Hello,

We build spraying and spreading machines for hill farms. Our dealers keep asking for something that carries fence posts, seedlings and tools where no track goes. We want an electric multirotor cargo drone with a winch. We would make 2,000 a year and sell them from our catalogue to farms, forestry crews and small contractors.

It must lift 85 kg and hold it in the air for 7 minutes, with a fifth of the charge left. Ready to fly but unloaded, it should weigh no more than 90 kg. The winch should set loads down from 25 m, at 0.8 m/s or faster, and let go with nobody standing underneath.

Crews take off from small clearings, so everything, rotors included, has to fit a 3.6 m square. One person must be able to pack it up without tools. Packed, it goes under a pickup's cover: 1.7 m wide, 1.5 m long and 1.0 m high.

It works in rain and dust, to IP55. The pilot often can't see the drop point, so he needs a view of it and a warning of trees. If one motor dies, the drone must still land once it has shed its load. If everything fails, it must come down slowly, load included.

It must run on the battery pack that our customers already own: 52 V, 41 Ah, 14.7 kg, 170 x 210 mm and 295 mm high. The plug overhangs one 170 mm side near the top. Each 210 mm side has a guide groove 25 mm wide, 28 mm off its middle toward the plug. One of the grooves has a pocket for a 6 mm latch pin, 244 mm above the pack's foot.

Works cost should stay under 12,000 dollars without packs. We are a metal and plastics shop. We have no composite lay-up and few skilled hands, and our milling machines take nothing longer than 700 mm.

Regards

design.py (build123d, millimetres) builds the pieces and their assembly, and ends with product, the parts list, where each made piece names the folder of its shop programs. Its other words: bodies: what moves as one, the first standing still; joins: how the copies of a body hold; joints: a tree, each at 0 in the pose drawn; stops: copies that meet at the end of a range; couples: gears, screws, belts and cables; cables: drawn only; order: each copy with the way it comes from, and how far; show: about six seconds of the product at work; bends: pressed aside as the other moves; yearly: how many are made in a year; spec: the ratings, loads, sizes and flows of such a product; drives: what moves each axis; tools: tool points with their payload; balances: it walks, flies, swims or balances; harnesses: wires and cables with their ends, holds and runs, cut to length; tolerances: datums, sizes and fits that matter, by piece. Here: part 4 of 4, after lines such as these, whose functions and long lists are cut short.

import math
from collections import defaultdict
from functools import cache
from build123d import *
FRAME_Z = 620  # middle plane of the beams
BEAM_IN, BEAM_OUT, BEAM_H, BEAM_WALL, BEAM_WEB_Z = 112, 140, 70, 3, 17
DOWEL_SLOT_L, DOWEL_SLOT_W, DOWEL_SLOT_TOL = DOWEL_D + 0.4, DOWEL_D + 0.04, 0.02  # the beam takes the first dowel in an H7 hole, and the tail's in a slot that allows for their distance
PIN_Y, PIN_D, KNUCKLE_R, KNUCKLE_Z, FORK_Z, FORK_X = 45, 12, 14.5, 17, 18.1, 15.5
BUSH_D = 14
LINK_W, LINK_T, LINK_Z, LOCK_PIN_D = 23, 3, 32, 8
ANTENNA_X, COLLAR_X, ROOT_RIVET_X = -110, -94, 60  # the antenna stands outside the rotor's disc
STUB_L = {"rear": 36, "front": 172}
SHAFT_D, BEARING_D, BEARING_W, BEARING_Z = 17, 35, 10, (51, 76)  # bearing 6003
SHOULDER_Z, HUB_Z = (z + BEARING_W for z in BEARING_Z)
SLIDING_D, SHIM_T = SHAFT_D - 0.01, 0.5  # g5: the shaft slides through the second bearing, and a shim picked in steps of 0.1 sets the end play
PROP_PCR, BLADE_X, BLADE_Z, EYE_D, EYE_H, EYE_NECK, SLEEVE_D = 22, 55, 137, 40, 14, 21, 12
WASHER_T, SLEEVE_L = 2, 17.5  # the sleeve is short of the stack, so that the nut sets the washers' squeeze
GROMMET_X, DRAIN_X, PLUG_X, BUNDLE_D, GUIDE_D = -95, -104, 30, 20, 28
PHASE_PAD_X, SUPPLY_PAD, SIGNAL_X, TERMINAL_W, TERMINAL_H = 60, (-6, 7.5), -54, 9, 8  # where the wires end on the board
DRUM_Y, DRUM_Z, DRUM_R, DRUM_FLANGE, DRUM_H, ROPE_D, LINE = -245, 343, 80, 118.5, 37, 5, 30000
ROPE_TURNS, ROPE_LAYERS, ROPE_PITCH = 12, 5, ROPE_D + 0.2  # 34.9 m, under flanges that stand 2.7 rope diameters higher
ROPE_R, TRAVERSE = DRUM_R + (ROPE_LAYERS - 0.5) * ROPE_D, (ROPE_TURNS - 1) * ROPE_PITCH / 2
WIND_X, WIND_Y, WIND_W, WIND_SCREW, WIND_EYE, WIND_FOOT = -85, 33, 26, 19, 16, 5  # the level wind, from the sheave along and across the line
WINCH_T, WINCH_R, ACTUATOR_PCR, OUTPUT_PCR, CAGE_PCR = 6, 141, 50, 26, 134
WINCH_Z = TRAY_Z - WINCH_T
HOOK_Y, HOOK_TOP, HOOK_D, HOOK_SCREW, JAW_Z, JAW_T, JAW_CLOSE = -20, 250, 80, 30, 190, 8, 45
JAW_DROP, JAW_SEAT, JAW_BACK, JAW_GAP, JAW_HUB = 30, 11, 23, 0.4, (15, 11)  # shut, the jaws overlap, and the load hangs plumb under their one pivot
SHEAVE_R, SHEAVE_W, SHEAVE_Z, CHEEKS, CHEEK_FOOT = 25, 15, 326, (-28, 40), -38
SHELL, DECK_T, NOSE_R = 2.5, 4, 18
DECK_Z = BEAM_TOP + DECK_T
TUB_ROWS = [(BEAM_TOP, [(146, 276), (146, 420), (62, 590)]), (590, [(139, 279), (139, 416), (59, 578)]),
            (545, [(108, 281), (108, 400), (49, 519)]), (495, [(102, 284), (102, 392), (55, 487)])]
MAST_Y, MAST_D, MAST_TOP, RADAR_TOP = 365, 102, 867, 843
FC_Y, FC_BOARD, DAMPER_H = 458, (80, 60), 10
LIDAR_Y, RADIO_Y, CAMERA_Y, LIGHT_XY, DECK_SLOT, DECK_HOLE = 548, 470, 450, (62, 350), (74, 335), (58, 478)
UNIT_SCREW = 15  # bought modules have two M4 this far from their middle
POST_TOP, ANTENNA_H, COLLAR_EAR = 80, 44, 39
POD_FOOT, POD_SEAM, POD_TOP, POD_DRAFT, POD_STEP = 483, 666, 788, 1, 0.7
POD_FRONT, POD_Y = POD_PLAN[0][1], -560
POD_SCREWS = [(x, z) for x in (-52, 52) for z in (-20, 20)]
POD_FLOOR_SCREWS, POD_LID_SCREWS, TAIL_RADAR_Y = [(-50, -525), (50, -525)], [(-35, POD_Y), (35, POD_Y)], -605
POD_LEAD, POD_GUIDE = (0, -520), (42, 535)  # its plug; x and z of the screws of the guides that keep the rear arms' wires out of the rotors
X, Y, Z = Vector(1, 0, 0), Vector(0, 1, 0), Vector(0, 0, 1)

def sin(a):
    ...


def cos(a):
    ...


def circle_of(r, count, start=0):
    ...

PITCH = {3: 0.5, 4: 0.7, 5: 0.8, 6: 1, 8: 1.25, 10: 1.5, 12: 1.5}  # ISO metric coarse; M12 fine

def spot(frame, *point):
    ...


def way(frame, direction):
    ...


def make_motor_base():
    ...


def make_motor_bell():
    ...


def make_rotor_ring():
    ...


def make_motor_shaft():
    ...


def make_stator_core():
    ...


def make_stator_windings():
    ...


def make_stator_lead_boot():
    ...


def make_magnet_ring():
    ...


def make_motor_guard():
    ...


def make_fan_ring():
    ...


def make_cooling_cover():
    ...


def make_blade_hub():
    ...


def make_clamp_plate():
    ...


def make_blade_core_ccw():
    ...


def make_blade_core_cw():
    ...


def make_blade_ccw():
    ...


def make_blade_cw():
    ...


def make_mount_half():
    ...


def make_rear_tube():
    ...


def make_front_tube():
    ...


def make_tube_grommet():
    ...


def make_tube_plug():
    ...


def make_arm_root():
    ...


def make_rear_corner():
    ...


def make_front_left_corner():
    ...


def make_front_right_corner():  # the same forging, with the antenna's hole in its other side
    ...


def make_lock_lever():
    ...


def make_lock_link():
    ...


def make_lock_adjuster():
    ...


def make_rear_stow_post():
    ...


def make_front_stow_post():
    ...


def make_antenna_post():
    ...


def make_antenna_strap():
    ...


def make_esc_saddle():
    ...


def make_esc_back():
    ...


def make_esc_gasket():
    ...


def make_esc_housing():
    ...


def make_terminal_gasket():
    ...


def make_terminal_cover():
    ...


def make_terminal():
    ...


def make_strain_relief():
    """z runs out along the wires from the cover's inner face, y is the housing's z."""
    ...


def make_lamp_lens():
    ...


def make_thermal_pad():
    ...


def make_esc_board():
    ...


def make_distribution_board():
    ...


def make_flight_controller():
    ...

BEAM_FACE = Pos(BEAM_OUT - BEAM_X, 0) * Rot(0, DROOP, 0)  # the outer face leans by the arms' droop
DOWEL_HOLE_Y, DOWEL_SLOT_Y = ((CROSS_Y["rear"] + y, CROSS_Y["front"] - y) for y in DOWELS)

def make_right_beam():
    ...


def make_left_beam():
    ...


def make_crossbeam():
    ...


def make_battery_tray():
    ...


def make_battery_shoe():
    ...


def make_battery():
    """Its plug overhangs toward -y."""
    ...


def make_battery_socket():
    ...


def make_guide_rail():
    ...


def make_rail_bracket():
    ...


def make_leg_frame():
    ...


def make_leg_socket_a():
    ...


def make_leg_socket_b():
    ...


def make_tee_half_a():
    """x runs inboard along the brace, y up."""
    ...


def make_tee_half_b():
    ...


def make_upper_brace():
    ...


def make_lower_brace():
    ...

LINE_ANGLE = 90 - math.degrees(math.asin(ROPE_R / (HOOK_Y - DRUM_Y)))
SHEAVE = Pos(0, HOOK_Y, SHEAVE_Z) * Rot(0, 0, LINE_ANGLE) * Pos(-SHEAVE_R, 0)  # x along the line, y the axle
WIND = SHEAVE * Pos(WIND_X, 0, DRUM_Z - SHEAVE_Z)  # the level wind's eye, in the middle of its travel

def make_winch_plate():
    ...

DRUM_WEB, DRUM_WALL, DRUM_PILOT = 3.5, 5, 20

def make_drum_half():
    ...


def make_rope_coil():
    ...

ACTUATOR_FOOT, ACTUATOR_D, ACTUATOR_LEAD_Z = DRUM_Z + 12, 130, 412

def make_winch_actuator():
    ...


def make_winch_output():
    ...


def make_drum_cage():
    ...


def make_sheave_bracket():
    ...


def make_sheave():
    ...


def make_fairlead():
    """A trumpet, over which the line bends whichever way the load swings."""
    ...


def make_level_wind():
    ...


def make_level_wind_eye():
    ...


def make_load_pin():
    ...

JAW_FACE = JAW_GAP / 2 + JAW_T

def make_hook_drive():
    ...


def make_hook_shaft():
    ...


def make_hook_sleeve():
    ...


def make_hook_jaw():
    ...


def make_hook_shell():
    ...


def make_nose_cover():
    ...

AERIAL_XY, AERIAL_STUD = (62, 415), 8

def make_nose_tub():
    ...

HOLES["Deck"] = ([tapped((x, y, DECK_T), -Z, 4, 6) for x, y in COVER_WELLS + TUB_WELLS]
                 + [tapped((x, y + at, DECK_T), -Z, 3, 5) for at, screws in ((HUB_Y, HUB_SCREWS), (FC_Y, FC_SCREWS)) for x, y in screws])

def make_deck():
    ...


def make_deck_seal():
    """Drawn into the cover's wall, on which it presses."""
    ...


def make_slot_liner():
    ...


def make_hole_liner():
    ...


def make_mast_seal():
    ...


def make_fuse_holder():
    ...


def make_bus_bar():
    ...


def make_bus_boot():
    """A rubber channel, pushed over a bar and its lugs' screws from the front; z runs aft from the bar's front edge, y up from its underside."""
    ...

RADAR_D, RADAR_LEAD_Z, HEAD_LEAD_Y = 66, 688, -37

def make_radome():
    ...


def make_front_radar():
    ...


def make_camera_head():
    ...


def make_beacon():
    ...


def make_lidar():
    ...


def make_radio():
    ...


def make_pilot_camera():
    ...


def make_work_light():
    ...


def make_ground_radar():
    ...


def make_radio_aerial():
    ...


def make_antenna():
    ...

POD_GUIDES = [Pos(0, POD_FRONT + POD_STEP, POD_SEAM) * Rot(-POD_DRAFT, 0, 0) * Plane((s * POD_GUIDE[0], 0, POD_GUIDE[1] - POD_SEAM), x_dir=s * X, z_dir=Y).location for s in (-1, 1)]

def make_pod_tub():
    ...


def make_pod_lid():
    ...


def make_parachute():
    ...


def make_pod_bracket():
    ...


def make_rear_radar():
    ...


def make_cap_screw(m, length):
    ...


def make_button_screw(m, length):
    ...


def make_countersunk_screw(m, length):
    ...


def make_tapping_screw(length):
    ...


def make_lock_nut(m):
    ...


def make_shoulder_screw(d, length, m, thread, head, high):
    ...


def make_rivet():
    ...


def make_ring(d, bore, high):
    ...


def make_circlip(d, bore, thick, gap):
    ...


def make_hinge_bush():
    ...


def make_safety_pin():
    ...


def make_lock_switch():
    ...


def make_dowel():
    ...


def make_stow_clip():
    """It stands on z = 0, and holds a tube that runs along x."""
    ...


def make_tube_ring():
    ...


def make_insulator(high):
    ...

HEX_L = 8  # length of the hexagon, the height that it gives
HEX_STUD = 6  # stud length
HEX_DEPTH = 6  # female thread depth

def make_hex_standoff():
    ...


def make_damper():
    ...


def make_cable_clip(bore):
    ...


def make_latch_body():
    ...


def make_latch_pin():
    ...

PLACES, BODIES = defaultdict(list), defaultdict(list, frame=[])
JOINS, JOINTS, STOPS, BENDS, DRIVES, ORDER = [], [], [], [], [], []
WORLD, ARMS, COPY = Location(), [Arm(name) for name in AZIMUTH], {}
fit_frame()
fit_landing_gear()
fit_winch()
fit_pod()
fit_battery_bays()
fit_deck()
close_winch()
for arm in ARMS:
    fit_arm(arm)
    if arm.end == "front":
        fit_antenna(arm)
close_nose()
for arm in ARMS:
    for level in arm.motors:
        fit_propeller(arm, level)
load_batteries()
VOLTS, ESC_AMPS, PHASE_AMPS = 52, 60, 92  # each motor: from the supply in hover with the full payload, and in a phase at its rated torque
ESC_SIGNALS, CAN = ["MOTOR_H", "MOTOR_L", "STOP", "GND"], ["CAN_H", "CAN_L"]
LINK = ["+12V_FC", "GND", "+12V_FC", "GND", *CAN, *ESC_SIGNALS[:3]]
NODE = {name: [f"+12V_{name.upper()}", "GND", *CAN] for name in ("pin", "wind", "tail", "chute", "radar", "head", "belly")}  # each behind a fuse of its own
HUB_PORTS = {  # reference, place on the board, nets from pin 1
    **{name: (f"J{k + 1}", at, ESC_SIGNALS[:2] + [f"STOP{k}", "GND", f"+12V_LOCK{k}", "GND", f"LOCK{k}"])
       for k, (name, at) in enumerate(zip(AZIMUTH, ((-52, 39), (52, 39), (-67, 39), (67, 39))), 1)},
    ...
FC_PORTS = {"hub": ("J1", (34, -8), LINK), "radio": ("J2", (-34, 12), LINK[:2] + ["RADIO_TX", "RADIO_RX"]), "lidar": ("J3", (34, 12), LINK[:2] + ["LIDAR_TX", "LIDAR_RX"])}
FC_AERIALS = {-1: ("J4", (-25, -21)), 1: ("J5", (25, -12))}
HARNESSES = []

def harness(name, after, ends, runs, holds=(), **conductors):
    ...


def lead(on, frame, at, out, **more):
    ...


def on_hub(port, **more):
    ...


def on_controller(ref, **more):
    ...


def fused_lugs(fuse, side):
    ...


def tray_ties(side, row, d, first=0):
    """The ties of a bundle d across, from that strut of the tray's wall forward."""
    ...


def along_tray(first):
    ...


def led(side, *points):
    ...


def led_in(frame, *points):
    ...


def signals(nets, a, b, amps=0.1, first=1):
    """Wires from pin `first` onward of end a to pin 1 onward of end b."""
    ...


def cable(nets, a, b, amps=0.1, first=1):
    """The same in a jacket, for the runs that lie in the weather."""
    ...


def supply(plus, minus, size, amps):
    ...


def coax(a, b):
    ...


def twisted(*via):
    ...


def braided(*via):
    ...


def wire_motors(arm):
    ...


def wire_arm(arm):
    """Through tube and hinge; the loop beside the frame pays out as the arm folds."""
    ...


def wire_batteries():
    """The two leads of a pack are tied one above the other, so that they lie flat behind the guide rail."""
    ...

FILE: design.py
def wire_winch_and_tail():
    harness("winch", "@deck",
            {"winch": lead("Winch actuator-1", WORLD, (-ACTUATOR_D / 2 - 8, DRUM_Y, ACTUATOR_LEAD_Z), -X), "pin": lead("Load pin-1", SHEAVE, (0, 31, 0), Y),
             "wind": lead("Level wind-1", WIND, (WIND_W / 2, WIND_Y, 56), X), "hub": on_hub("winch"), **fused_lugs("Winch fuse-1", -1)},
            [braided("winch", 295, *led(-1, (130, DRUM_Y, ACTUATOR_LEAD_Z), (155, -232, 445), (115, -175, 515)), "t2", *along_tray(2), 205, *led(-1, (70, 225, 548)), "fork"),
             ["wind", 67, "floor"], braided("pin", 138, *led(-1, (60, -25, 345), (62, -52, 400)), "floor", 215, *led(-1, (118, -58, 418), (130, -52, 450), (116, -34, 510)), "t3"),
             ["fork", 49, "plus"], ["fork", 85, "minus"], twisted("fork", 185, *led(-1, (40, 340, 625), (60, 326, 645), (60, 322, 675), (56, 290, 696)), "hub")],
            tray_ties(-1, "winch", 11, 2) | {"fork": {"at": [-30, 325, 592], "along": [0, 1, 0.3]}, "floor": {"by": "tape", "on": "Winch plate-1", "at": [-88, -58, WINCH_Z - 3.5], "along": [1, 0, 0]}},
            wires=supply("winch.3", "winch.4", "4 mm2", 25),
            cables=[cable(NODE["pin"], "hub", "pin"), cable(CAN, "hub", "winch", first=5), cable(NODE["wind"], "hub", "wind", 0.85, first=7)])
    harness("tail", "@deck",
            {"radar": lead("Rear radar-1", WORLD, (20, TAIL_RADAR_Y + 29.5, POD_FOOT - 8), Y), "parachute": lead("Parachute-1", WORLD, (*POD_LEAD, POD_FOOT + SHELL), -Z, by="M8 5", row=[1, 0, 0]),
             "hub": on_hub("tail")},
            [["radar", 75, "pod"], ["parachute", 120, [6, -534, POD_FOOT - 46], [18, -548, POD_FOOT - 24], "pod"],
             braided("pod", 210, *led(1, (55, -425, 475), (100, -385, 515)), "t0", *along_tray(0), 350, *led(1, (70, 225, 548), (40, 285, 580), (58, 318, 645), (60, 320, 675), (56, 290, 696)), "hub")],
            tray_ties(1, "winch", 6.5) | {"pod": {"by": "tape", "on": "Pod tub-1", "at": [20, -505, POD_FOOT - 3.4], "along": [0, 1, 0]}},
            cables=[cable(NODE["tail"], "hub", "radar", 0.4), cable(NODE["chute"] + ["FIRED"], "hub", "parachute", 0.2, first=5)])


def taped_to_deck(x, y, d):
    return {"tape": {"by": "tape", "on": "Deck-1", "at": [x, y, DECK_Z + d / 2 + 0.2], "along": [0, 1, 0]}}


def wire_nose():
    harness("board feed", "@deck", {"hub": {"board": "Distribution board-1", "ref": "J1"}, **fused_lugs("Board fuse-1", 1)},
            [twisted("hub", 165, *led(1, (10, 250, 697), (34, 290, 692), (60, 336, 670)), "fork"), ["fork", 45, "plus"], ["fork", 95, [32, 372, 596], "minus"]],
            {"fork": {"at": [52, 340, 638], "along": [1, -0.3, 1]}}, wires=supply("hub.2", "hub.1", "AWG18", 1.8))
    harness("controller link", "@deck", {"hub": on_hub("controller"), "controller": on_controller(FC_PORTS["hub"][0])},
            [braided("hub", 145, *led(1, (32, 300, 688), (62, 350, 678)), "tape", 75, [48, 435, 688], "controller")], taped_to_deck(62, 400, 5), wires=signals(LINK, "hub", "controller", 0.8))
    harness("front radar", "@deck", {"hub": on_hub("radar"), "radar": lead("Front radar-1", WORLD, (3, MAST_Y - RADAR_D / 2, RADAR_LEAD_Z - 8), -Y)},
            [twisted("hub", 60, "radar")], wires=signals(NODE["radar"], "hub", "radar", 1))
    harness("camera head", "Camera head-1",
            {"hub": on_hub("head", fitted_in_place=True), "head": lead("Camera head-1", WORLD, (0, MAST_Y + HEAD_LEAD_Y, RADAR_TOP + SHELL), -Z, row=[1, 0, 0], pitch=1.2),
             "radio": lead("Radio-1", WORLD, (-35, RADIO_Y - 4, 650), -X, by="solder")},
            [twisted("head", 175, [0, MAST_Y + HEAD_LEAD_Y, RADAR_LEAD_Z + 20], [-2, MAST_Y - MAST_D / 2, RADAR_LEAD_Z], "fork"), twisted("fork", 32, "hub"),
             ["fork", 270, *led(-1, (25, 300, 676), (50, 330, 668), (60, 400, 663), (60, 460, 670), (*DECK_HOLE, DECK_Z), (52, 470, 644)), "radio"]],
            {"fork": {"at": [-3, 306, RADAR_LEAD_Z], "along": [0, 1, 0]}}, wires=signals(NODE["head"], "hub", "head", 0.4), cables=[coax("head", "radio")])
    for name, s, at, length, points in (("radio", -1, (-35, RADIO_Y + 8, 646), 90, []), ("lidar", 1, (32, LIDAR_Y - 15, 635), 135, [(44, 515, 635), (48, 488, 638)])):
        harness(name, "@deck", {"controller": on_controller(FC_PORTS[name][0]), name: lead(f"{name.title()}-1", WORLD, at, s * X)},
                [twisted(name, length, *led(s, *points, (*DECK_HOLE, DECK_Z), (48, 474, 688)), "controller")], wires=signals(FC_PORTS[name][2], "controller", name, 0.8))
    for s, name in ((-1, "left light"), (1, "right light")):
        harness(name, "@nose tub", {"hub": on_hub(name), "light": lead(f"Work light-{(s + 3) // 2}", WORLD, (s * LIGHT_XY[0], LIGHT_XY[1], TUB_ROWS[-1][0]), Z)},
                [twisted("light", 280, *led(s, (88, 352, 570), (86, 350, 660), (50, 305, 686)), "hub")], wires=signals(HUB_PORTS[name][2], "hub", "light", 0.85))
        harness(name.replace("light", "aerial"), "@nose tub", {"aerial": lead(f"Radio aerial-{(3 - s) // 2}", WORLD, (s * AERIAL_XY[0], AERIAL_XY[1], TUB_ROWS[-1][0] + 8), Z),
                                                               "radio": lead("Radio-1", WORLD, (s * 31, RADIO_Y - 18, 635), -Z, by="U.FL", exit=[s, 0, 0])},
                [["aerial", 210, *led(s, (66, 440, 560), (64, 450, 620)), "radio"]], cables=[coax("aerial", "radio")])
    harness("ground radar", "@nose tub", {"hub": on_hub("belly"), "radar": lead("Ground radar-1", WORLD, (0, LIGHT_XY[1], TUB_ROWS[-1][0]), Z)},
            [twisted("radar", 330, *led(-1, (30, 352, 535), (84, 346, 570), (84, 346, 660), (42, 305, 688)), "hub")], wires=signals(NODE["belly"], "hub", "radar", 0.2))
    harness("lidar data", "@deck", {"lidar": lead("Lidar-1", WORLD, (-32, LIDAR_Y - 15, 635), -X), "radio": lead("Radio-1", WORLD, (-35, RADIO_Y + 18, 642), -X, by="solder")},
            [twisted("lidar", 75, [-48, 510, 636], "radio")], wires=signals(["ETH_P", "ETH_N"], "lidar", "radio"))
    harness("pilot camera", "@deck", {"camera": lead("Pilot camera-1", WORLD, (0, CAMERA_Y, TUB_ROWS[-1][0]), Z, by="M8 4", row=[1, 0, 0]),
                                      "radio": lead("Radio-1", WORLD, (35, RADIO_Y - 10, 646), X)},
            [twisted("radio", 190, *led(1, (55, 455, 620), (40, 445, 550)), "camera")], wires=signals(["+5V", "GND", "VIDEO_P", "VIDEO_N"], "radio", "camera", 0.2))


def wire_antenna(arm):
    at, s = arm.hinge * arm.upright, arm.side
    harness(f"{arm.name} antenna", arm.copy["antenna"],
            {"antenna": lead(arm.copy["antenna"], at, (ANTENNA_X, 0, POST_TOP - 8), -Z), "controller": on_controller(FC_AERIALS[s][0], exit=[0, -1, 0])},
            [["antenna", 300, *led_in(at, (ANTENNA_X, 0, 28), (ANTENNA_X - 20, 0, 15), (-STUB_L["front"], 0, 15)), *led(s, (100, 298, 638), (88, 322, 655), (80, 360, 666)),
              "tape", 90, *led(s, (58, 420, 668), (32, 422, 673)), "controller"]], taped_to_deck(s * 72, 395, 1.4), cables=[coax("antenna", "controller")])


for arm in ARMS:
    wire_motors(arm)
    wire_arm(arm)
    if arm.end == "front":
        wire_antenna(arm)
wire_batteries()
wire_winch_and_tail()
wire_nose()


def copies(piece, shape):
    return [Part(shape.wrapped.Moved(place.wrapped)) for place in PLACES[piece]]


if __name__ == "__main__":
    assembly = Compound(children=[
        *copies("Left beam", make_left_beam()),  # Left beam
        *copies("Right beam", make_right_beam()),  # Right beam
        *copies("Crossbeam", make_crossbeam()),  # Crossbeam
        *copies("Rear corner", make_rear_corner()),  # Rear corner
        *copies("Front left corner", make_front_left_corner()),  # Front left corner
        *copies("Front right corner", make_front_right_corner()),  # Front right corner
        *copies("Battery tray", make_battery_tray()),  # Battery tray
        *copies("Battery shoe", make_battery_shoe()),  # Battery shoe
        *copies("Guide rail", make_guide_rail()),  # Guide rail
        *copies("Rail bracket", make_rail_bracket()),  # Rail bracket
        *copies("Leg frame", make_leg_frame()),  # Leg frame
        *copies("Leg socket A", make_leg_socket_a()),  # Leg socket A
        *copies("Leg socket B", make_leg_socket_b()),  # Leg socket B
        *copies("Upper brace", make_upper_brace()),  # Upper brace
        *copies("Lower brace", make_lower_brace()),  # Lower brace
        *copies("Tee half A", make_tee_half_a()),  # Tee half A
        *copies("Tee half B", make_tee_half_b()),  # Tee half B
        *copies("Arm root", make_arm_root()),  # Arm root
        *copies("Lock lever", make_lock_lever()),  # Lock lever
        *copies("Lock link", make_lock_link()),  # Lock link
        *copies("Lock adjuster", make_lock_adjuster()),  # Lock adjuster
        *copies("Rear stow post", make_rear_stow_post()),  # Rear stow post
        *copies("Front stow post", make_front_stow_post()),  # Front stow post
        *copies("Mount half", make_mount_half()),  # Mount half
        *copies("Antenna post", make_antenna_post()),  # Antenna post
        *copies("Antenna strap", make_antenna_strap()),  # Antenna strap
        *copies("Motor base", make_motor_base()),  # Motor base
        *copies("Motor bell", make_motor_bell()),  # Motor bell
        *copies("Rotor ring", make_rotor_ring()),  # Rotor ring
        *copies("Motor shaft", make_motor_shaft()),  # Motor shaft
        *copies("Motor guard", make_motor_guard()),  # Motor guard
        *copies("Fan ring", make_fan_ring()),  # Fan ring
        *copies("Cooling cover", make_cooling_cover()),  # Cooling cover
        *copies("Blade hub", make_blade_hub()),  # Blade hub
        *copies("Clamp plate", make_clamp_plate()),  # Clamp plate
        *copies("Blade CCW", make_blade_ccw()),  # Blade CCW
        *copies("Blade CW", make_blade_cw()),  # Blade CW
        *copies("Blade core CCW", make_blade_core_ccw()),  # Blade core CCW
        *copies("Blade core CW", make_blade_core_cw()),  # Blade core CW
        *copies("ESC saddle", make_esc_saddle()),  # ESC saddle
        *copies("ESC back", make_esc_back()),  # ESC back
        *copies("ESC gasket", make_esc_gasket()),  # ESC gasket
        *copies("ESC housing", make_esc_housing()),  # ESC housing
        *copies("Terminal cover", make_terminal_cover()),  # Terminal cover
        *copies("Terminal gasket", make_terminal_gasket()),  # Terminal gasket
        *copies("Thermal pad", make_thermal_pad()),  # Thermal pad
        *copies("Strain relief", make_strain_relief()),  # Strain relief
        *copies("Lamp lens", make_lamp_lens()),  # Lamp lens
        *copies("Tube grommet", make_tube_grommet()),  # Tube grommet
        *copies("Tube plug", make_tube_plug()),  # Tube plug
        *copies("Slot liner", make_slot_liner()),  # Slot liner
        *copies("Hole liner", make_hole_liner()),  # Hole liner
        *copies("ESC board", make_esc_board()),  # ESC board
        *copies("Distribution board", make_distribution_board()),  # Distribution board
        *copies("Flight controller", make_flight_controller()),  # Flight controller
        *copies("Bus bar", make_bus_bar()),  # Bus bar
        *copies("Bus boot", make_bus_boot()),  # Bus boot
        *copies("Deck", make_deck()),  # Deck
        *copies("Deck seal", make_deck_seal()),  # Deck seal
        *copies("Nose cover", make_nose_cover()),  # Nose cover
        *copies("Nose tub", make_nose_tub()),  # Nose tub
        *copies("Radome", make_radome()),  # Radome
        *copies("Pod tub", make_pod_tub()),  # Pod tub
        *copies("Pod lid", make_pod_lid()),  # Pod lid
        *copies("Pod bracket", make_pod_bracket()),  # Pod bracket
        *copies("Winch plate", make_winch_plate()),  # Winch plate
        *copies("Drum half", make_drum_half()),  # Drum half
        *copies("Drum cage", make_drum_cage()),  # Drum cage
        *copies("Sheave bracket", make_sheave_bracket()),  # Sheave bracket
        *copies("Sheave", make_sheave()),  # Sheave
        *copies("Fairlead", make_fairlead()),  # Fairlead
        *copies("Hook jaw", make_hook_jaw()),  # Hook jaw
        *copies("Hook shell", make_hook_shell()),  # Hook shell
        *copies("Rear tube", make_rear_tube()),  # Rear tube
        *copies("Front tube", make_front_tube()),  # Front tube
        *copies("Stator core", make_stator_core()),  # Stator core
        *copies("Stator windings", make_stator_windings()),  # Stator windings
        *copies("Stator lead boot", make_stator_lead_boot()),  # Stator lead boot
        *copies("Magnet ring", make_magnet_ring()),  # Magnet ring
        *copies("Bearing outer ring", make_ring(BEARING_D, 23.2, BEARING_W)),  # Bearing outer ring
        *copies("Bearing inner ring", make_ring(22.8, SHAFT_D, BEARING_W)),  # Bearing inner ring
        *copies("Shaft circlip", make_circlip(20.8, 16.2, 1, 3.3)),  # Shaft circlip
        *copies("Shaft shim", make_ring(22, SHAFT_D + 0.1, SHIM_T)),  # Shaft shim
        *copies("Bearing spacer", make_ring(20, SHAFT_D + 0.1, BEARING_Z[1] - SHOULDER_Z)),  # Bearing spacer
        *copies("Blade bolt", make_countersunk_screw(8, 40)),  # Blade bolt
        *copies("Blade sleeve", make_ring(SLEEVE_D, 8.1, SLEEVE_L)),  # Blade sleeve
        *copies("Blade washer", make_ring(38, SLEEVE_D + 0.2, WASHER_T)),  # Blade washer
        *copies("Hinge bush", make_hinge_bush()),  # Hinge bush
        *copies("Hinge pin", make_shoulder_screw(PIN_D, 60, 10, 16, 18, 8)),  # Hinge pin
        *copies("Lock pin", make_shoulder_screw(LOCK_PIN_D, 70, 6, 11, 13, 5.5)),  # Lock pin
        *copies("Safety pin", make_safety_pin()),  # Safety pin
        *copies("Stow clip", make_stow_clip()),  # Stow clip
        *copies("Tube ring", make_tube_ring()),  # Tube ring
        *copies("Lock switch", make_lock_switch()),  # Lock switch
        *copies("Dowel", make_dowel()),  # Dowel
        *copies("Satellite antenna", make_antenna()),  # Satellite antenna
        *copies("Battery", make_battery()),  # Battery
        *copies("Battery socket", make_battery_socket()),  # Battery socket
        *copies("Latch body", make_latch_body()),  # Latch body
        *copies("Latch pin", make_latch_pin()),  # Latch pin
        *copies("Winch actuator", make_winch_actuator()),  # Winch actuator
        *copies("Winch output", make_winch_output()),  # Winch output
        *copies("Rope coil", make_rope_coil()),  # Rope coil
        *copies("Load pin", make_load_pin()),  # Load pin
        *copies("Level wind", make_level_wind()),  # Level wind
        *copies("Level wind eye", make_level_wind_eye()),  # Level wind eye
        *copies("Hook drive", make_hook_drive()),  # Hook drive
        *copies("Hook shaft", make_hook_shaft()),  # Hook shaft
        *copies("Hook sleeve", make_hook_sleeve()),  # Hook sleeve
        *copies("Hook buffer", make_ring(40, 26, 20)),  # Hook buffer
        *copies("Parachute", make_parachute()),  # Parachute
        *copies("Front radar", make_front_radar()),  # Front radar
        *copies("Camera head", make_camera_head()),  # Camera head
        *copies("Beacon", make_beacon()),  # Beacon
        *copies("Rear radar", make_rear_radar()),  # Rear radar
        *copies("Ground radar", make_ground_radar()),  # Ground radar
        *copies("Lidar", make_lidar()),  # Lidar
        *copies("Radio", make_radio()),  # Radio
        *copies("Radio aerial", make_radio_aerial()),  # Radio aerial
        *copies("Pilot camera", make_pilot_camera()),  # Pilot camera
        *copies("Work light", make_work_light()),  # Work light
        *copies("Insulator 30", make_insulator(30)),  # Insulator 30
        *copies("Insulator 55", make_insulator(55)),  # Insulator 55
        *copies("Standoff", make_hex_standoff()),  # Standoff
        *copies("Terminal", make_terminal()),  # Terminal

        *copies("Damper", make_damper()),  # Damper
        *copies("Cable clip", make_cable_clip(BUNDLE_D)),  # Cable clip
        *copies("Cable guide", make_cable_clip(GUIDE_D)),  # Cable guide
        *copies("Mast seal", make_mast_seal()),  # Mast seal
        *copies("Winch fuse", make_fuse_holder()),  # Winch fuse
        *copies("Board fuse", make_fuse_holder()),  # Board fuse
        *copies("Sheave bush", make_ring(BUSH_D, 12.04, SHEAVE_W)),  # Sheave bush
        *copies("Blind rivet", make_rivet()),  # Blind rivet
        *copies("Rail screw", make_countersunk_screw(5, 16)),  # Rail screw
        *copies("Shear screw M4x8", make_button_screw(4, 8)),  # Shear screw M4x8
        *copies("Button screw M3x25", make_button_screw(3, 25)),  # Button screw M3x25
        *copies("Button screw M4x8", make_button_screw(4, 8)),  # Button screw M4x8
        *copies("Button screw M4x10", make_button_screw(4, 10)),  # Button screw M4x10
        *copies("Button screw M5x10", make_button_screw(5, 10)),  # Button screw M5x10
        *copies("Button screw M6x10", make_button_screw(6, 10)),  # Button screw M6x10
        *copies("Lock nut M5", make_lock_nut(5)),  # Lock nut M5
        *copies("Lock nut M6", make_lock_nut(6)),  # Lock nut M6
        *copies("Lock nut M8", make_lock_nut(8)),  # Lock nut M8
        *copies("Lock nut M10", make_lock_nut(10)),  # Lock nut M10
        *copies("Screw M3x6", make_cap_screw(3, 6)),  # Screw M3x6
        *copies("Screw M3x8", make_cap_screw(3, 8)),  # Screw M3x8
        *copies("Screw M3x16", make_cap_screw(3, 16)),  # Screw M3x16
        *copies("Screw M5x12", make_cap_screw(5, 12)),  # Screw M5x12
        *copies("Screw M5x20", make_cap_screw(5, 20)),  # Screw M5x20
        *copies("Screw M5x45", make_cap_screw(5, 45)),  # Screw M5x45
        *copies("Screw M6x12", make_cap_screw(6, 12)),  # Screw M6x12
        *copies("Screw M6x16", make_cap_screw(6, 16)),  # Screw M6x16
        *copies("Screw M6x20", make_cap_screw(6, 20)),  # Screw M6x20
        *copies("Screw M6x40", make_cap_screw(6, 40)),  # Screw M6x40
        *copies("Screw M6x60", make_cap_screw(6, 60)),  # Screw M6x60
        *copies("Screw M6x70", make_cap_screw(6, 70)),  # Screw M6x70
        *copies("Screw M6x90", make_cap_screw(6, 90)),  # Screw M6x90
        *copies("Screw M8x45", make_cap_screw(8, 45)),  # Screw M8x45
        *copies("Screw M8x55", make_cap_screw(8, 55)),  # Screw M8x55
        *copies("Screw M8x90", make_cap_screw(8, 90)),  # Screw M8x90
        *copies("Tapping screw 3.5x16", make_tapping_screw(16)),  # Tapping screw 3.5x16
        *copies("Tapping screw 3.5x19", make_tapping_screw(19)),  # Tapping screw 3.5x19
    ])


def bought(name, material, finish, grams, **more):
    return {"bought": name, "material": material, "finish": finish, "grams": grams, **more}


def male(m, z0, z1):
    return {"male": True, "d": m, "pitch": PITCH[m], "from": [0, 0, z0], "to": [0, 0, z1]}


def female(m, at, run):
    return {"male": False, "d": m, "pitch": PITCH[m], "from": list(at), "to": list(Vector(at) + run)}


def unit_threads(z, depth):
    return [female(4, (s * UNIT_SCREW, 0, z), depth * Z) for s in (-1, 1)]


MOTOR = "frameless outrunner motor 155 x 16, 36 slots, 42 poles, 60 KV, 52 V 4000 W"  # 0.195 N m for each A rms in a phase
WINCH = "planetary servo actuator 130 x 78, 52 V 1300 W, 20:1, 110 N m, with spring brake, encoder and CAN driver"
HOOK = "cargo hook actuator for 150 kg, two coaxial self-locking worm outputs that turn with 8 N m, with protected cell and radio"
LEVEL_WIND = "level-wind traverse actuator, stroke 57, 450 N, 12 mm/s, 12 V 10 W, with lead screw, encoder, CAN driver and ceramic eye"
HEAD = "four-fisheye camera head with compass, coax video link and green beacon, 12 V 5 W"
LATCH = "indexing plunger M12 x 1.5, pin 6, stroke 6, with its spring, stainless"
DOWEL_SLOT_ENDS = [spot(BEAM_FACE, -BEAM_WALL / 2, y + DOWEL_SLOT_L / 2, 0) for y in DOWEL_SLOT_Y]
ROTORS = [d["joint"] for d in DRIVES if "rotor" in d["joint"]]


def at_work(turns, drum, jaws):
    return {**{rotor: 360 * turns for rotor in ROTORS}, "drum": drum, "traverse": round(drum / 360 * ROPE_PITCH, 1), "left jaw": jaws, "right jaw": jaws}


product = {
    "name": "Coaxial cargo drone",
    "yearly": 2000,
    "pieces": {
        "Left beam": {"folder": "left_beam", "material": "aluminium 6061-T6", "finish": "black anodised"},
        "Right beam": {"folder": "right_beam", "material": "aluminium 6061-T6", "finish": "black anodised"},
        "Crossbeam": {"folder": "crossbeam", "material": "aluminium 6061-T6", "finish": "black anodised"},
        "Rear corner": {"folder": "rear_corner", "material": "aluminium 7075-T6", "finish": "#8e949b paint"},
        "Front left corner": {"folder": "front_left_corner", "material": "aluminium 7075-T6", "finish": "#8e949b paint"},
        "Front right corner": {"folder": "front_right_corner", "material": "aluminium 7075-T6", "finish": "#8e949b paint"},
        "Battery tray": {"folder": "battery_tray", "material": "aluminium 5052-H32", "finish": "black paint"},
        "Battery shoe": {"folder": "battery_shoe", "material": "PA6-GF30", "finish": "#1c1d20 plastic"},
        "Guide rail": {"folder": "guide_rail", "material": "aluminium 5052-H32", "finish": "black anodised"},
        "Rail bracket": {"folder": "rail_bracket", "material": "aluminium 6061-T6", "finish": "black anodised"},
        "Leg frame": {"folder": "leg_frame", "material": "aluminium 6061-T6", "finish": "black paint"},
        "Leg socket A": {"folder": "leg_socket_a", "material": "aluminium A380", "finish": "black paint"},
        "Leg socket B": {"folder": "leg_socket_b", "material": "aluminium A380", "finish": "black paint"},
        "Upper brace": {"folder": "upper_brace", "material": "aluminium 6061-T6", "finish": "black paint"},
        "Lower brace": {"folder": "lower_brace", "material": "aluminium 6061-T6", "finish": "black paint"},
        "Tee half A": {"folder": "tee_half_a", "material": "PA6-GF30", "finish": "#1c1d20 plastic"},
        "Tee half B": {"folder": "tee_half_b", "material": "PA6-GF30", "finish": "#1c1d20 plastic"},
        "Arm root": {"folder": "arm_root", "material": "aluminium 6061-T6", "finish": "#33363b paint"},
        "Lock lever": {"folder": "lock_lever", "material": "aluminium 7075-T6", "finish": "#b9c0c8 anodised"},
        "Lock link": {"folder": "lock_link", "material": "aluminium 7075-T6", "finish": "#b9c0c8 anodised"},
        "Lock adjuster": {"folder": "lock_adjuster", "material": "sintered stainless steel", "finish": "stainless steel"},
        "Rear stow post": {"folder": "rear_stow_post", "material": "aluminium 6061-T6", "finish": "black anodised"},
        "Front stow post": {"folder": "front_stow_post", "material": "aluminium 6061-T6", "finish": "black anodised"},
        "Mount half": {"folder": "mount_half", "material": "aluminium A380", "finish": "#24262a paint"},
        "Antenna post": {"folder": "antenna_post", "material": "PA6-GF30", "finish": "#1c1d20 plastic"},
        "Antenna strap": {"folder": "antenna_strap", "material": "PA6-GF30", "finish": "#1c1d20 plastic"},
        "Motor base": {"folder": "motor_base", "material": "aluminium A380", "finish": "aluminium"},
        "Motor bell": {"folder": "motor_bell", "material": "aluminium A380", "finish": "#33363b paint"},
        "Rotor ring": {"folder": "rotor_ring", "material": "mild steel S235", "finish": "#dfe3e8 paint"},
        "Motor shaft": {"folder": "motor_shaft", "material": "stainless steel 420", "finish": "stainless steel"},
        "Motor guard": {"folder": "motor_guard", "material": "PA6-GF30", "finish": "#c4cad0 plastic"},
        "Fan ring": {"folder": "fan_ring", "material": "PA6-GF30", "finish": "#c4cad0 plastic"},
        "Cooling cover": {"folder": "cooling_cover", "material": "PA6-GF30", "finish": "#c4cad0 plastic"},
        "Blade hub": {"folder": "blade_hub", "material": "aluminium 7075-T6", "finish": "#4a4f56 anodised"},
        "Clamp plate": {"folder": "clamp_plate", "material": "aluminium 7075-T6", "finish": "#4a4f56 anodised"},
        "Blade CCW": {"folder": "blade_ccw", "material": "PA6-GF30", "finish": "#1c1d20 plastic"},
        "Blade CW": {"folder": "blade_cw", "material": "PA6-GF30", "finish": "#1c1d20 plastic"},
        "Blade core CCW": {"folder": "blade_core_ccw", "material": "PA6-GF30", "finish": "#1c1d20 plastic"},
        "Blade core CW": {"folder": "blade_core_cw", "material": "PA6-GF30", "finish": "#1c1d20 plastic"},
        "ESC saddle": {"folder": "esc_saddle", "material": "PA6-GF30", "finish": "#2a2d32 plastic"},
        "ESC back": {"folder": "esc_back", "material": "PA6-GF30", "finish": "#2a2d32 plastic"},
        "ESC gasket": {"folder": "esc_gasket", "material": "silicone", "finish": "black rubber"},
        "ESC housing": {"folder": "esc_housing", "material": "aluminium A380", "finish": "#c4cad0 paint"},
        "Terminal cover": {"folder": "terminal_cover", "material": "PA6-GF30", "finish": "#c4cad0 plastic"},
        "Terminal gasket": {"folder": "terminal_gasket", "material": "silicone", "finish": "black rubber"},
        "Thermal pad": bought("ceramic-filled silicone thermal gap pad 35 x 94 x 1.25, 6 W/mK", "silicone", "grey rubber", 14),
        "Strain relief": {"folder": "strain_relief", "material": "rubber EPDM", "finish": "#c4cad0 rubber"},
        "Lamp lens": {"folder": "lamp_lens", "material": "PC", "finish": "clear"},
        "Tube grommet": {"folder": "tube_grommet", "material": "rubber EPDM", "finish": "black rubber"},
        "Tube plug": {"folder": "tube_plug", "material": "rubber EPDM", "finish": "black rubber"},
        "Slot liner": {"folder": "slot_liner", "material": "rubber EPDM", "finish": "black rubber"},
        "Hole liner": {"folder": "hole_liner", "material": "rubber EPDM", "finish": "black rubber"},
        "ESC board": {"folder": "esc_board", "material": "FR4", "finish": "green"},  # all three boards are conformally coated after test
        "Distribution board": {"folder": "distribution_board", "material": "FR4", "finish": "green"},
        "Flight controller": {"folder": "flight_controller", "material": "FR4", "finish": "green"},
        "Bus bar": {"folder": "bus_bar", "material": "copper", "finish": "black paint"},  # tinned, and insulated with epoxy powder but for the lugs' seats
        "Bus boot": {"folder": "bus_boot", "material": "rubber EPDM", "finish": "black rubber"},
        "Deck": {"folder": "deck", "material": "aluminium 6061-T6", "finish": "black anodised"},
        "Deck seal": {"folder": "deck_seal", "material": "silicone", "finish": "black rubber"},
        "Nose cover": {"folder": "nose_cover", "material": "ASA", "finish": "#9aa3ad plastic"},
        "Nose tub": {"folder": "nose_tub", "material": "ASA", "finish": "#9aa3ad plastic"},
        "Radome": {"folder": "radome", "material": "ASA", "finish": "#c4cad0 plastic"},
        "Pod tub": {"folder": "pod_tub", "material": "ASA", "finish": "#9aa3ad plastic"},
        "Pod lid": {"folder": "pod_lid", "material": "ASA", "finish": "#9aa3ad plastic"},
        "Pod bracket": {"folder": "pod_bracket", "material": "aluminium 6061-T6", "finish": "black anodised"},
        "Winch plate": {"folder": "winch_plate", "material": "aluminium 7075-T6", "finish": "black anodised"},
        "Drum half": {"folder": "drum_half", "material": "aluminium A380", "finish": "black paint"},
        "Drum cage": {"folder": "drum_cage", "material": "PA6-GF30", "finish": "#2a2d32 plastic"},
        "Sheave bracket": {"folder": "sheave_bracket", "material": "aluminium 6061-T6", "finish": "black anodised"},
        "Sheave": {"folder": "sheave", "material": "aluminium 6061-T6", "finish": "black anodised"},
        "Fairlead": {"folder": "fairlead", "material": "aluminium 6061-T6", "finish": "black anodised"},
        "Hook jaw": {"folder": "hook_jaw", "material": "stainless steel 304", "finish": "stainless steel"},
        "Hook shell": {"folder": "hook_shell", "material": "ASA", "finish": "#2a2d32 plastic"},
        "Rear tube": bought("roll-wrapped carbon tube 50 x 45 x 756, cut and drilled", "carbon fibre", "#202226 plastic", 430),
        "Front tube": bought("roll-wrapped carbon tube 50 x 45 x 724, cut and drilled", "carbon fibre", "#202226 plastic", 412),
        "Stator core": bought(MOTOR, "silicon steel", "#3c5a48 paint", 570),
        "Stator windings": bought(MOTOR, "copper", "copper", 420),
        "Stator lead boot": bought(MOTOR, "PA6", "#c4cad0 plastic", 20),
        "Magnet ring": bought(MOTOR, "neodymium", "nickel", 122),
        "Bearing outer ring": {"bought": "BEARING 6003"},  # both rings come as 6003-2RS, with sealing lips
        "Bearing inner ring": {"bought": "BEARING 6003"},
        "Shaft circlip": bought("shaft circlip DIN 471 17 x 1, groove 16.2 x 1.1", "spring steel", "blackened steel", 0.8, flexible=True),
        "Shaft shim": bought("shim ring 17 x 22 x 0.5", "steel", "steel", 0.6),
        "Bearing spacer": bought("ground bearing spacer 17.1 x 20 x 15", "steel", "steel", 10),
        "Blade bolt": {"bought": "ISO10642 M8x40"},
        "Blade sleeve": bought("spacer sleeve 12 x 8.1 x 17.5, stainless", "stainless steel", "stainless steel", 8.5),
        "Blade washer": bought("PTFE washer 12.2 x 38 x 2", "PTFE", "black plastic", 4.4),
        "Hinge bush": bought("flanged composite bush 12 x 14 x 12, flange 20", "steel with PTFE lining", "tin", 5),
        "Hinge pin": bought("shoulder screw 12 x 60, M10, ISO 7379, stainless", "stainless steel", "stainless steel", 76, threads=[male(10, 0, -16)]),
        "Lock pin": bought("shoulder screw 8 x 70, M6, ISO 7379, stainless", "stainless steel", "stainless steel", 35, threads=[male(6, 0, -11)]),
        "Safety pin": bought("detent pin 6 x 70 with sprung ball", "stainless steel", "#8a2a20 paint", 20),  # drawn without its ball
        "Stow clip": bought("spring tool clip 50 x 40 x 0.8, plastic-coated, opens at 100 N, for M6", "spring steel", "black plastic", 42, flexible=True),
        "Tube ring": bought("closed tube holder 50 x 20, aluminium, for M6", "aluminium", "black anodised", 36),
        "Lock switch": bought("inductive proximity switch, plain barrel 4 x 27, flush, 2.5 mm on all metals, 12 V, with lead", "stainless steel", "stainless steel", 3),
        "Dowel": {"bought": "ISO2338 10x16"},
        "Satellite antenna": bought("helical RTK GNSS antenna 28 x 44, with coax lead", "ASA", "#1c1d20 plastic", 25),
        "Battery": bought("lithium flight battery 52 V 41 Ah, with BMS protection, thermistor, fuse and main switch", "PC-ABS", "#5c626a plastic", 14700),  # its two poles are drawn, its data contacts are not
        "Battery socket": bought("blade battery socket 60 V 500 A, 2 poles and CAN, floating contacts, with leads", "PBT", "black plastic", 160),
        "Latch body": bought(LATCH, "stainless steel", "stainless steel", 20, threads=[male(12, 0, 8)]),
        "Latch pin": bought(LATCH, "stainless steel", "#8a2a20 plastic", 16),
        "Winch actuator": bought(WINCH, "aluminium", "black anodised", 2300, threads=[female(6, (x, y, WINCH_Z), -14 * Z) for x, y in circle_of(ACTUATOR_PCR, 6)]),
        "Winch output": bought(WINCH, "steel", "steel", 450, threads=[female(6, (x, y, DRUM_Z + DRUM_WEB), 12 * Z) for x, y in circle_of(OUTPUT_PCR, 6)]),
        "Rope coil": bought("UHMWPE rope 5 mm x 35 m, 23 kN", "polyethylene rope", "white", 525),  # drawn as a full coil at any payout
        "Load pin": bought("load pin 12 x 26, 3 kN, CAN, with lead", "stainless steel", "stainless steel", 60, threads=[male(10, 13, 27)]),
        "Level wind": bought(LEVEL_WIND, "aluminium", "black anodised", 190),
        "Level wind eye": bought(LEVEL_WIND, "aluminium", "aluminium", 26),
        "Hook drive": bought(HOOK, "aluminium", "black anodised", 1100, threads=[female(4, (0, s * HOOK_SCREW, HOOK_TOP), -8 * Z) for s in (-1, 1)]),
        "Hook shaft": bought(HOOK, "stainless steel", "stainless steel", 30, threads=[male(10, -JAW_FACE, -JAW_FACE - 13)]),
        "Hook sleeve": bought(HOOK, "stainless steel", "stainless steel", 38),
        "Hook buffer": bought("rubber buffer ring 40 x 26 x 20, EPDM", "rubber EPDM", "black rubber", 17),
        "Parachute": bought("parachute pack for 200 kg, with gas generator, trigger, CAN and its own battery", "aluminium", "#d8621c paint", 4250,
                            threads=[*[female(6, (x, POD_FRONT + 3, FRAME_Z + z), -14 * Y) for x, z in POD_SCREWS], *[female(4, (x, y, POD_FOOT + SHELL), 8 * Z) for x, y in POD_FLOOR_SCREWS],
                                     *[female(4, (x, y, POD_TOP - SHELL), -8 * Z) for x, y in POD_LID_SCREWS], *[female(6, spot(at, 0, 0, -SHELL), Vector(way(at, -11 * Z))) for at in POD_GUIDES]]),
        "Front radar": bought("scanning millimetre-wave radar 12 V 12 W", "PC", "black plastic", 520, threads=unit_threads(DECK_Z, 8) + unit_threads(RADAR_TOP, -10)),
        "Camera head": bought(HEAD, "PC", "#c4cad0 plastic", 120),
        "Beacon": bought(HEAD, "PC", "#18e08a plastic", 4),
        "Rear radar": bought("millimetre-wave radar 12 V 4 W", "PC", "#2a2d32 plastic", 160, threads=unit_threads(0, -8)),
        "Ground radar": bought("millimetre-wave radar altimeter 12 V 2 W", "PC", "#2a2d32 plastic", 60, threads=unit_threads(0, -8)),
        "Lidar": bought("solid-state lidar 12 V 7 W", "aluminium", "black anodised", 265, threads=unit_threads(0, -8)),
        "Radio": bought("control and video radio with vision processor, 12 V 10 W, for two aerials", "aluminium", "black anodised", 110, threads=unit_threads(0, -8)),
        "Radio aerial": bought("dipole aerial 2.4 and 5.8 GHz, 16 x 75, with coax lead", "ASA", "#1c1d20 plastic", 12),
        "Pilot camera": bought("FPV camera 5 V 1 W, with two lenses, forward and straight down, switched over its video link", "PC", "black plastic", 65, threads=unit_threads(0, -8)),
        "Work light": bought("LED work light 12 V 10 W", "aluminium", "#e8e6da paint", 80, threads=unit_threads(0, -8)),
        "Insulator 30": bought("standoff insulator 19 x 30, M6", "polyester", "#8a2a20 plastic", 22, threads=[female(6, (0, 0, 0), 10 * Z), female(6, (0, 0, 30), -10 * Z)]),
        "Insulator 55": bought("standoff insulator 19 x 55, M6", "polyester", "#8a2a20 plastic", 36, threads=[female(6, (0, 0, 0), 10 * Z), female(6, (0, 0, 55), -10 * Z)]),
        "Standoff": bought("male-female hexagon standoff M3 x 8 + 6, 5.5 across flats, brass", "brass", "brass", 1.78, threads=[male(3, -0.75, -HEX_STUD), female(3, (0, 0, HEX_L), -HEX_DEPTH * Z)]),
        "Terminal": bought("solder-on power terminal 9 x 9 x 8, M5, 130 A, tinned brass", "brass", "tin", 4.3, threads=[female(5, (0, 0, TERMINAL_H), -TERMINAL_H * Z)]),
        "Damper": bought("rubber buffer mount 8 x 10 M3, stud and tapped hole", "rubber on steel plates", "black rubber", 1.6, threads=[male(3, 0, -DECK_T), female(3, (0, 0, DAMPER_H), -5.5 * Z)]),
        "Cable clip": bought("cushioned loop clamp 20 x 14, M6, stainless", "stainless steel", "black rubber", 5),
        "Cable guide": bought("loop clamp 28 x 14, M6, polyamide", "PA6", "black plastic", 3.5),
        "Mast seal": bought("V-ring seal VA-100, NBR", "rubber NBR", "black rubber", 13),
        "Winch fuse": bought("bolt-on fuse holder M6 with lead, fuse 80 V 30 A", "PBT", "black plastic", 14),
        "Board fuse": bought("bolt-on fuse holder M6 with lead, fuse 80 V 7.5 A", "PBT", "black plastic", 14),
        "Sheave bush": bought("composite bush 12 x 14 x 15", "steel with PTFE lining", "tin", 4.5),
        "Blind rivet": bought("blind rivet 4.8 x 10, dome, stainless, grip 4 to 6", "stainless steel", "stainless steel", 1.6, set=True),
        "Rail screw": {"bought": "ISO10642 M5x16"},
        "Shear screw M4x8": bought("nylon button head screw M4x8", "PA6", "black plastic", 0.2, threads=[male(4, 0, -8)]),
        "Button screw M3x25": {"bought": "ISO7380 M3x25"},
        "Button screw M4x8": {"bought": "ISO7380 M4x8"},
        "Button screw M4x10": {"bought": "ISO7380 M4x10"},
        "Button screw M5x10": {"bought": "ISO7380 M5x10"},
        "Button screw M6x10": {"bought": "ISO7380 M6x10"},
        "Lock nut M5": {"bought": "ISO7040 M5"},
        "Lock nut M6": {"bought": "ISO7040 M6"},
        "Lock nut M8": {"bought": "ISO7040 M8"},
        "Lock nut M10": {"bought": "ISO7040 M10"},
        "Screw M3x6": {"bought": "ISO4762 M3x6"},
        "Screw M3x8": {"bought": "ISO4762 M3x8"},
        "Screw M3x16": {"bought": "ISO4762 M3x16"},
        "Screw M5x12": {"bought": "ISO4762 M5x12"},
        "Screw M5x20": {"bought": "ISO4762 M5x20"},
        "Screw M5x45": {"bought": "ISO4762 M5x45"},
        "Screw M6x12": {"bought": "ISO4762 M6x12"},
        "Screw M6x16": {"bought": "ISO4762 M6x16"},
        "Screw M6x20": {"bought": "ISO4762 M6x20"},
        "Screw M6x40": {"bought": "ISO4762 M6x40"},
        "Screw M6x60": {"bought": "ISO4762 M6x60"},
        "Screw M6x70": {"bought": "ISO4762 M6x70"},
        "Screw M6x90": {"bought": "ISO4762 M6x90"},
        "Screw M8x45": {"bought": "ISO4762 M8x45"},
        "Screw M8x55": {"bought": "ISO4762 M8x55"},
        "Screw M8x90": {"bought": "ISO4762 M8x90"},
        "Tapping screw 3.5x16": {"bought": "TAPPING 3.5x16"},
        "Tapping screw 3.5x19": {"bought": "TAPPING 3.5x19"},
    },
    "bodies": dict(BODIES),
    "joins": JOINS,
    "joints": sorted(JOINTS, key=lambda joint: not joint["name"].endswith("arm")),  # the arms come before what they carry
    "stops": STOPS,
    "bends": BENDS,
    "couples": [{"follows": "line", "drive": "drum", "ratio": math.radians(ROPE_R), "drum": "Rope coil-1"}],
    "drives": DRIVES,
    "tools": [{"on": "Hook drive-1", "at": [0, HOOK_Y, JAW_Z - JAW_DROP - JAW_SEAT], "payload_kg": 85}],  # the load hangs in the two jaws that this drive carries
    "balances": True,
    "tolerances": {beam: {"features": [{"at": [side * x, y, z], "size": [-DOWEL_SLOT_TOL, DOWEL_SLOT_TOL]} for x, y, z in DOWEL_SLOT_ENDS]} for beam, side in (("Left beam", -1), ("Right beam", 1))},
    # 52 V, 480 A in hover with the full payload, twice that for seconds: two fused packs in parallel, 70 mm2 each, to the bus bars. From these:
    #   AWG4 (120 A) to each arm's ESC board, whose two inverters drive its motors by 16 mm2 leads (92 A at 18 N m), without encoders or brakes;
    #   a 30 A fuse and 4 mm2 (25 A) to the winch, whose driver, encoder and brake are inside it; a 7.5 A fuse and AWG18 to the distribution board.
    # Three 12 V rails of 3.3 A from the distribution board, with a resettable fuse at each lead that goes out into the weather:
    #   sensors: three radars, camera head, load pin, level wind, parachute, four lock switches; lights: the work lights;
    #   avionics, with the lights' rail as a standby by diodes: the flight controller, and through it radio, pilot camera, lidar and the antennas' receivers.
    # One CAN bus arms and commands the inverters, the other serves the rest and fires the parachute; the hook has its own cell and radio.
    # The camera head's coax and the lidar's Ethernet pair go to the vision processor in the radio.
    # The stop line acts when it is driven high, by the pilot's stop (STOP) or by the parachute (FIRED), and then cuts all eight motors;
    #   a broken or earthed wire stops none, and a diode parts each arm's branch from the others. An open arm lock bars the start.
    "cables": [{"d": ROPE_D, "finish": "white", "through": [
        ["traverse", [-ROPE_R * sin(LINE_ANGLE), DRUM_Y + ROPE_R * cos(LINE_ANGLE), DRUM_Z], way(SHEAVE, X)], ["traverse", spot(WIND, 0, 0, 0), way(SHEAVE, X)],
        ["frame", spot(SHEAVE, 0, 0, SHEAVE_R), way(SHEAVE, X)], ["frame", [0, HOOK_Y, SHEAVE_Z], [0, 0, -1]], ["hook", [0, HOOK_Y, HOOK_TOP + 17], [0, 0, -1]]]}],
    "harnesses": HARNESSES,
    "order": ORDER,
    "show": [
        {"light": True, "move": at_work(1, 0, 0), "seconds": 1},
        {"move": at_work(3, 65, 0), "seconds": 1.6, "steady": True},
        {"move": at_work(4, 65, JAW_CLOSE), "seconds": 0.8, "steady": True},
        {"move": at_work(6, 0, JAW_CLOSE), "seconds": 1.6, "steady": True},
        {"move": at_work(7, 0, 0), "seconds": 0.8, "steady": True},
    ],
    "spec": {"grams": 89400,
             "volts": VOLTS, "watts": 8 * ESC_AMPS * VOLTS,
             "ip": 55},  # the ESC housings and the room over the deck are sealed; the tub under it is a drained splash cover over insulated bars and sealed units
}
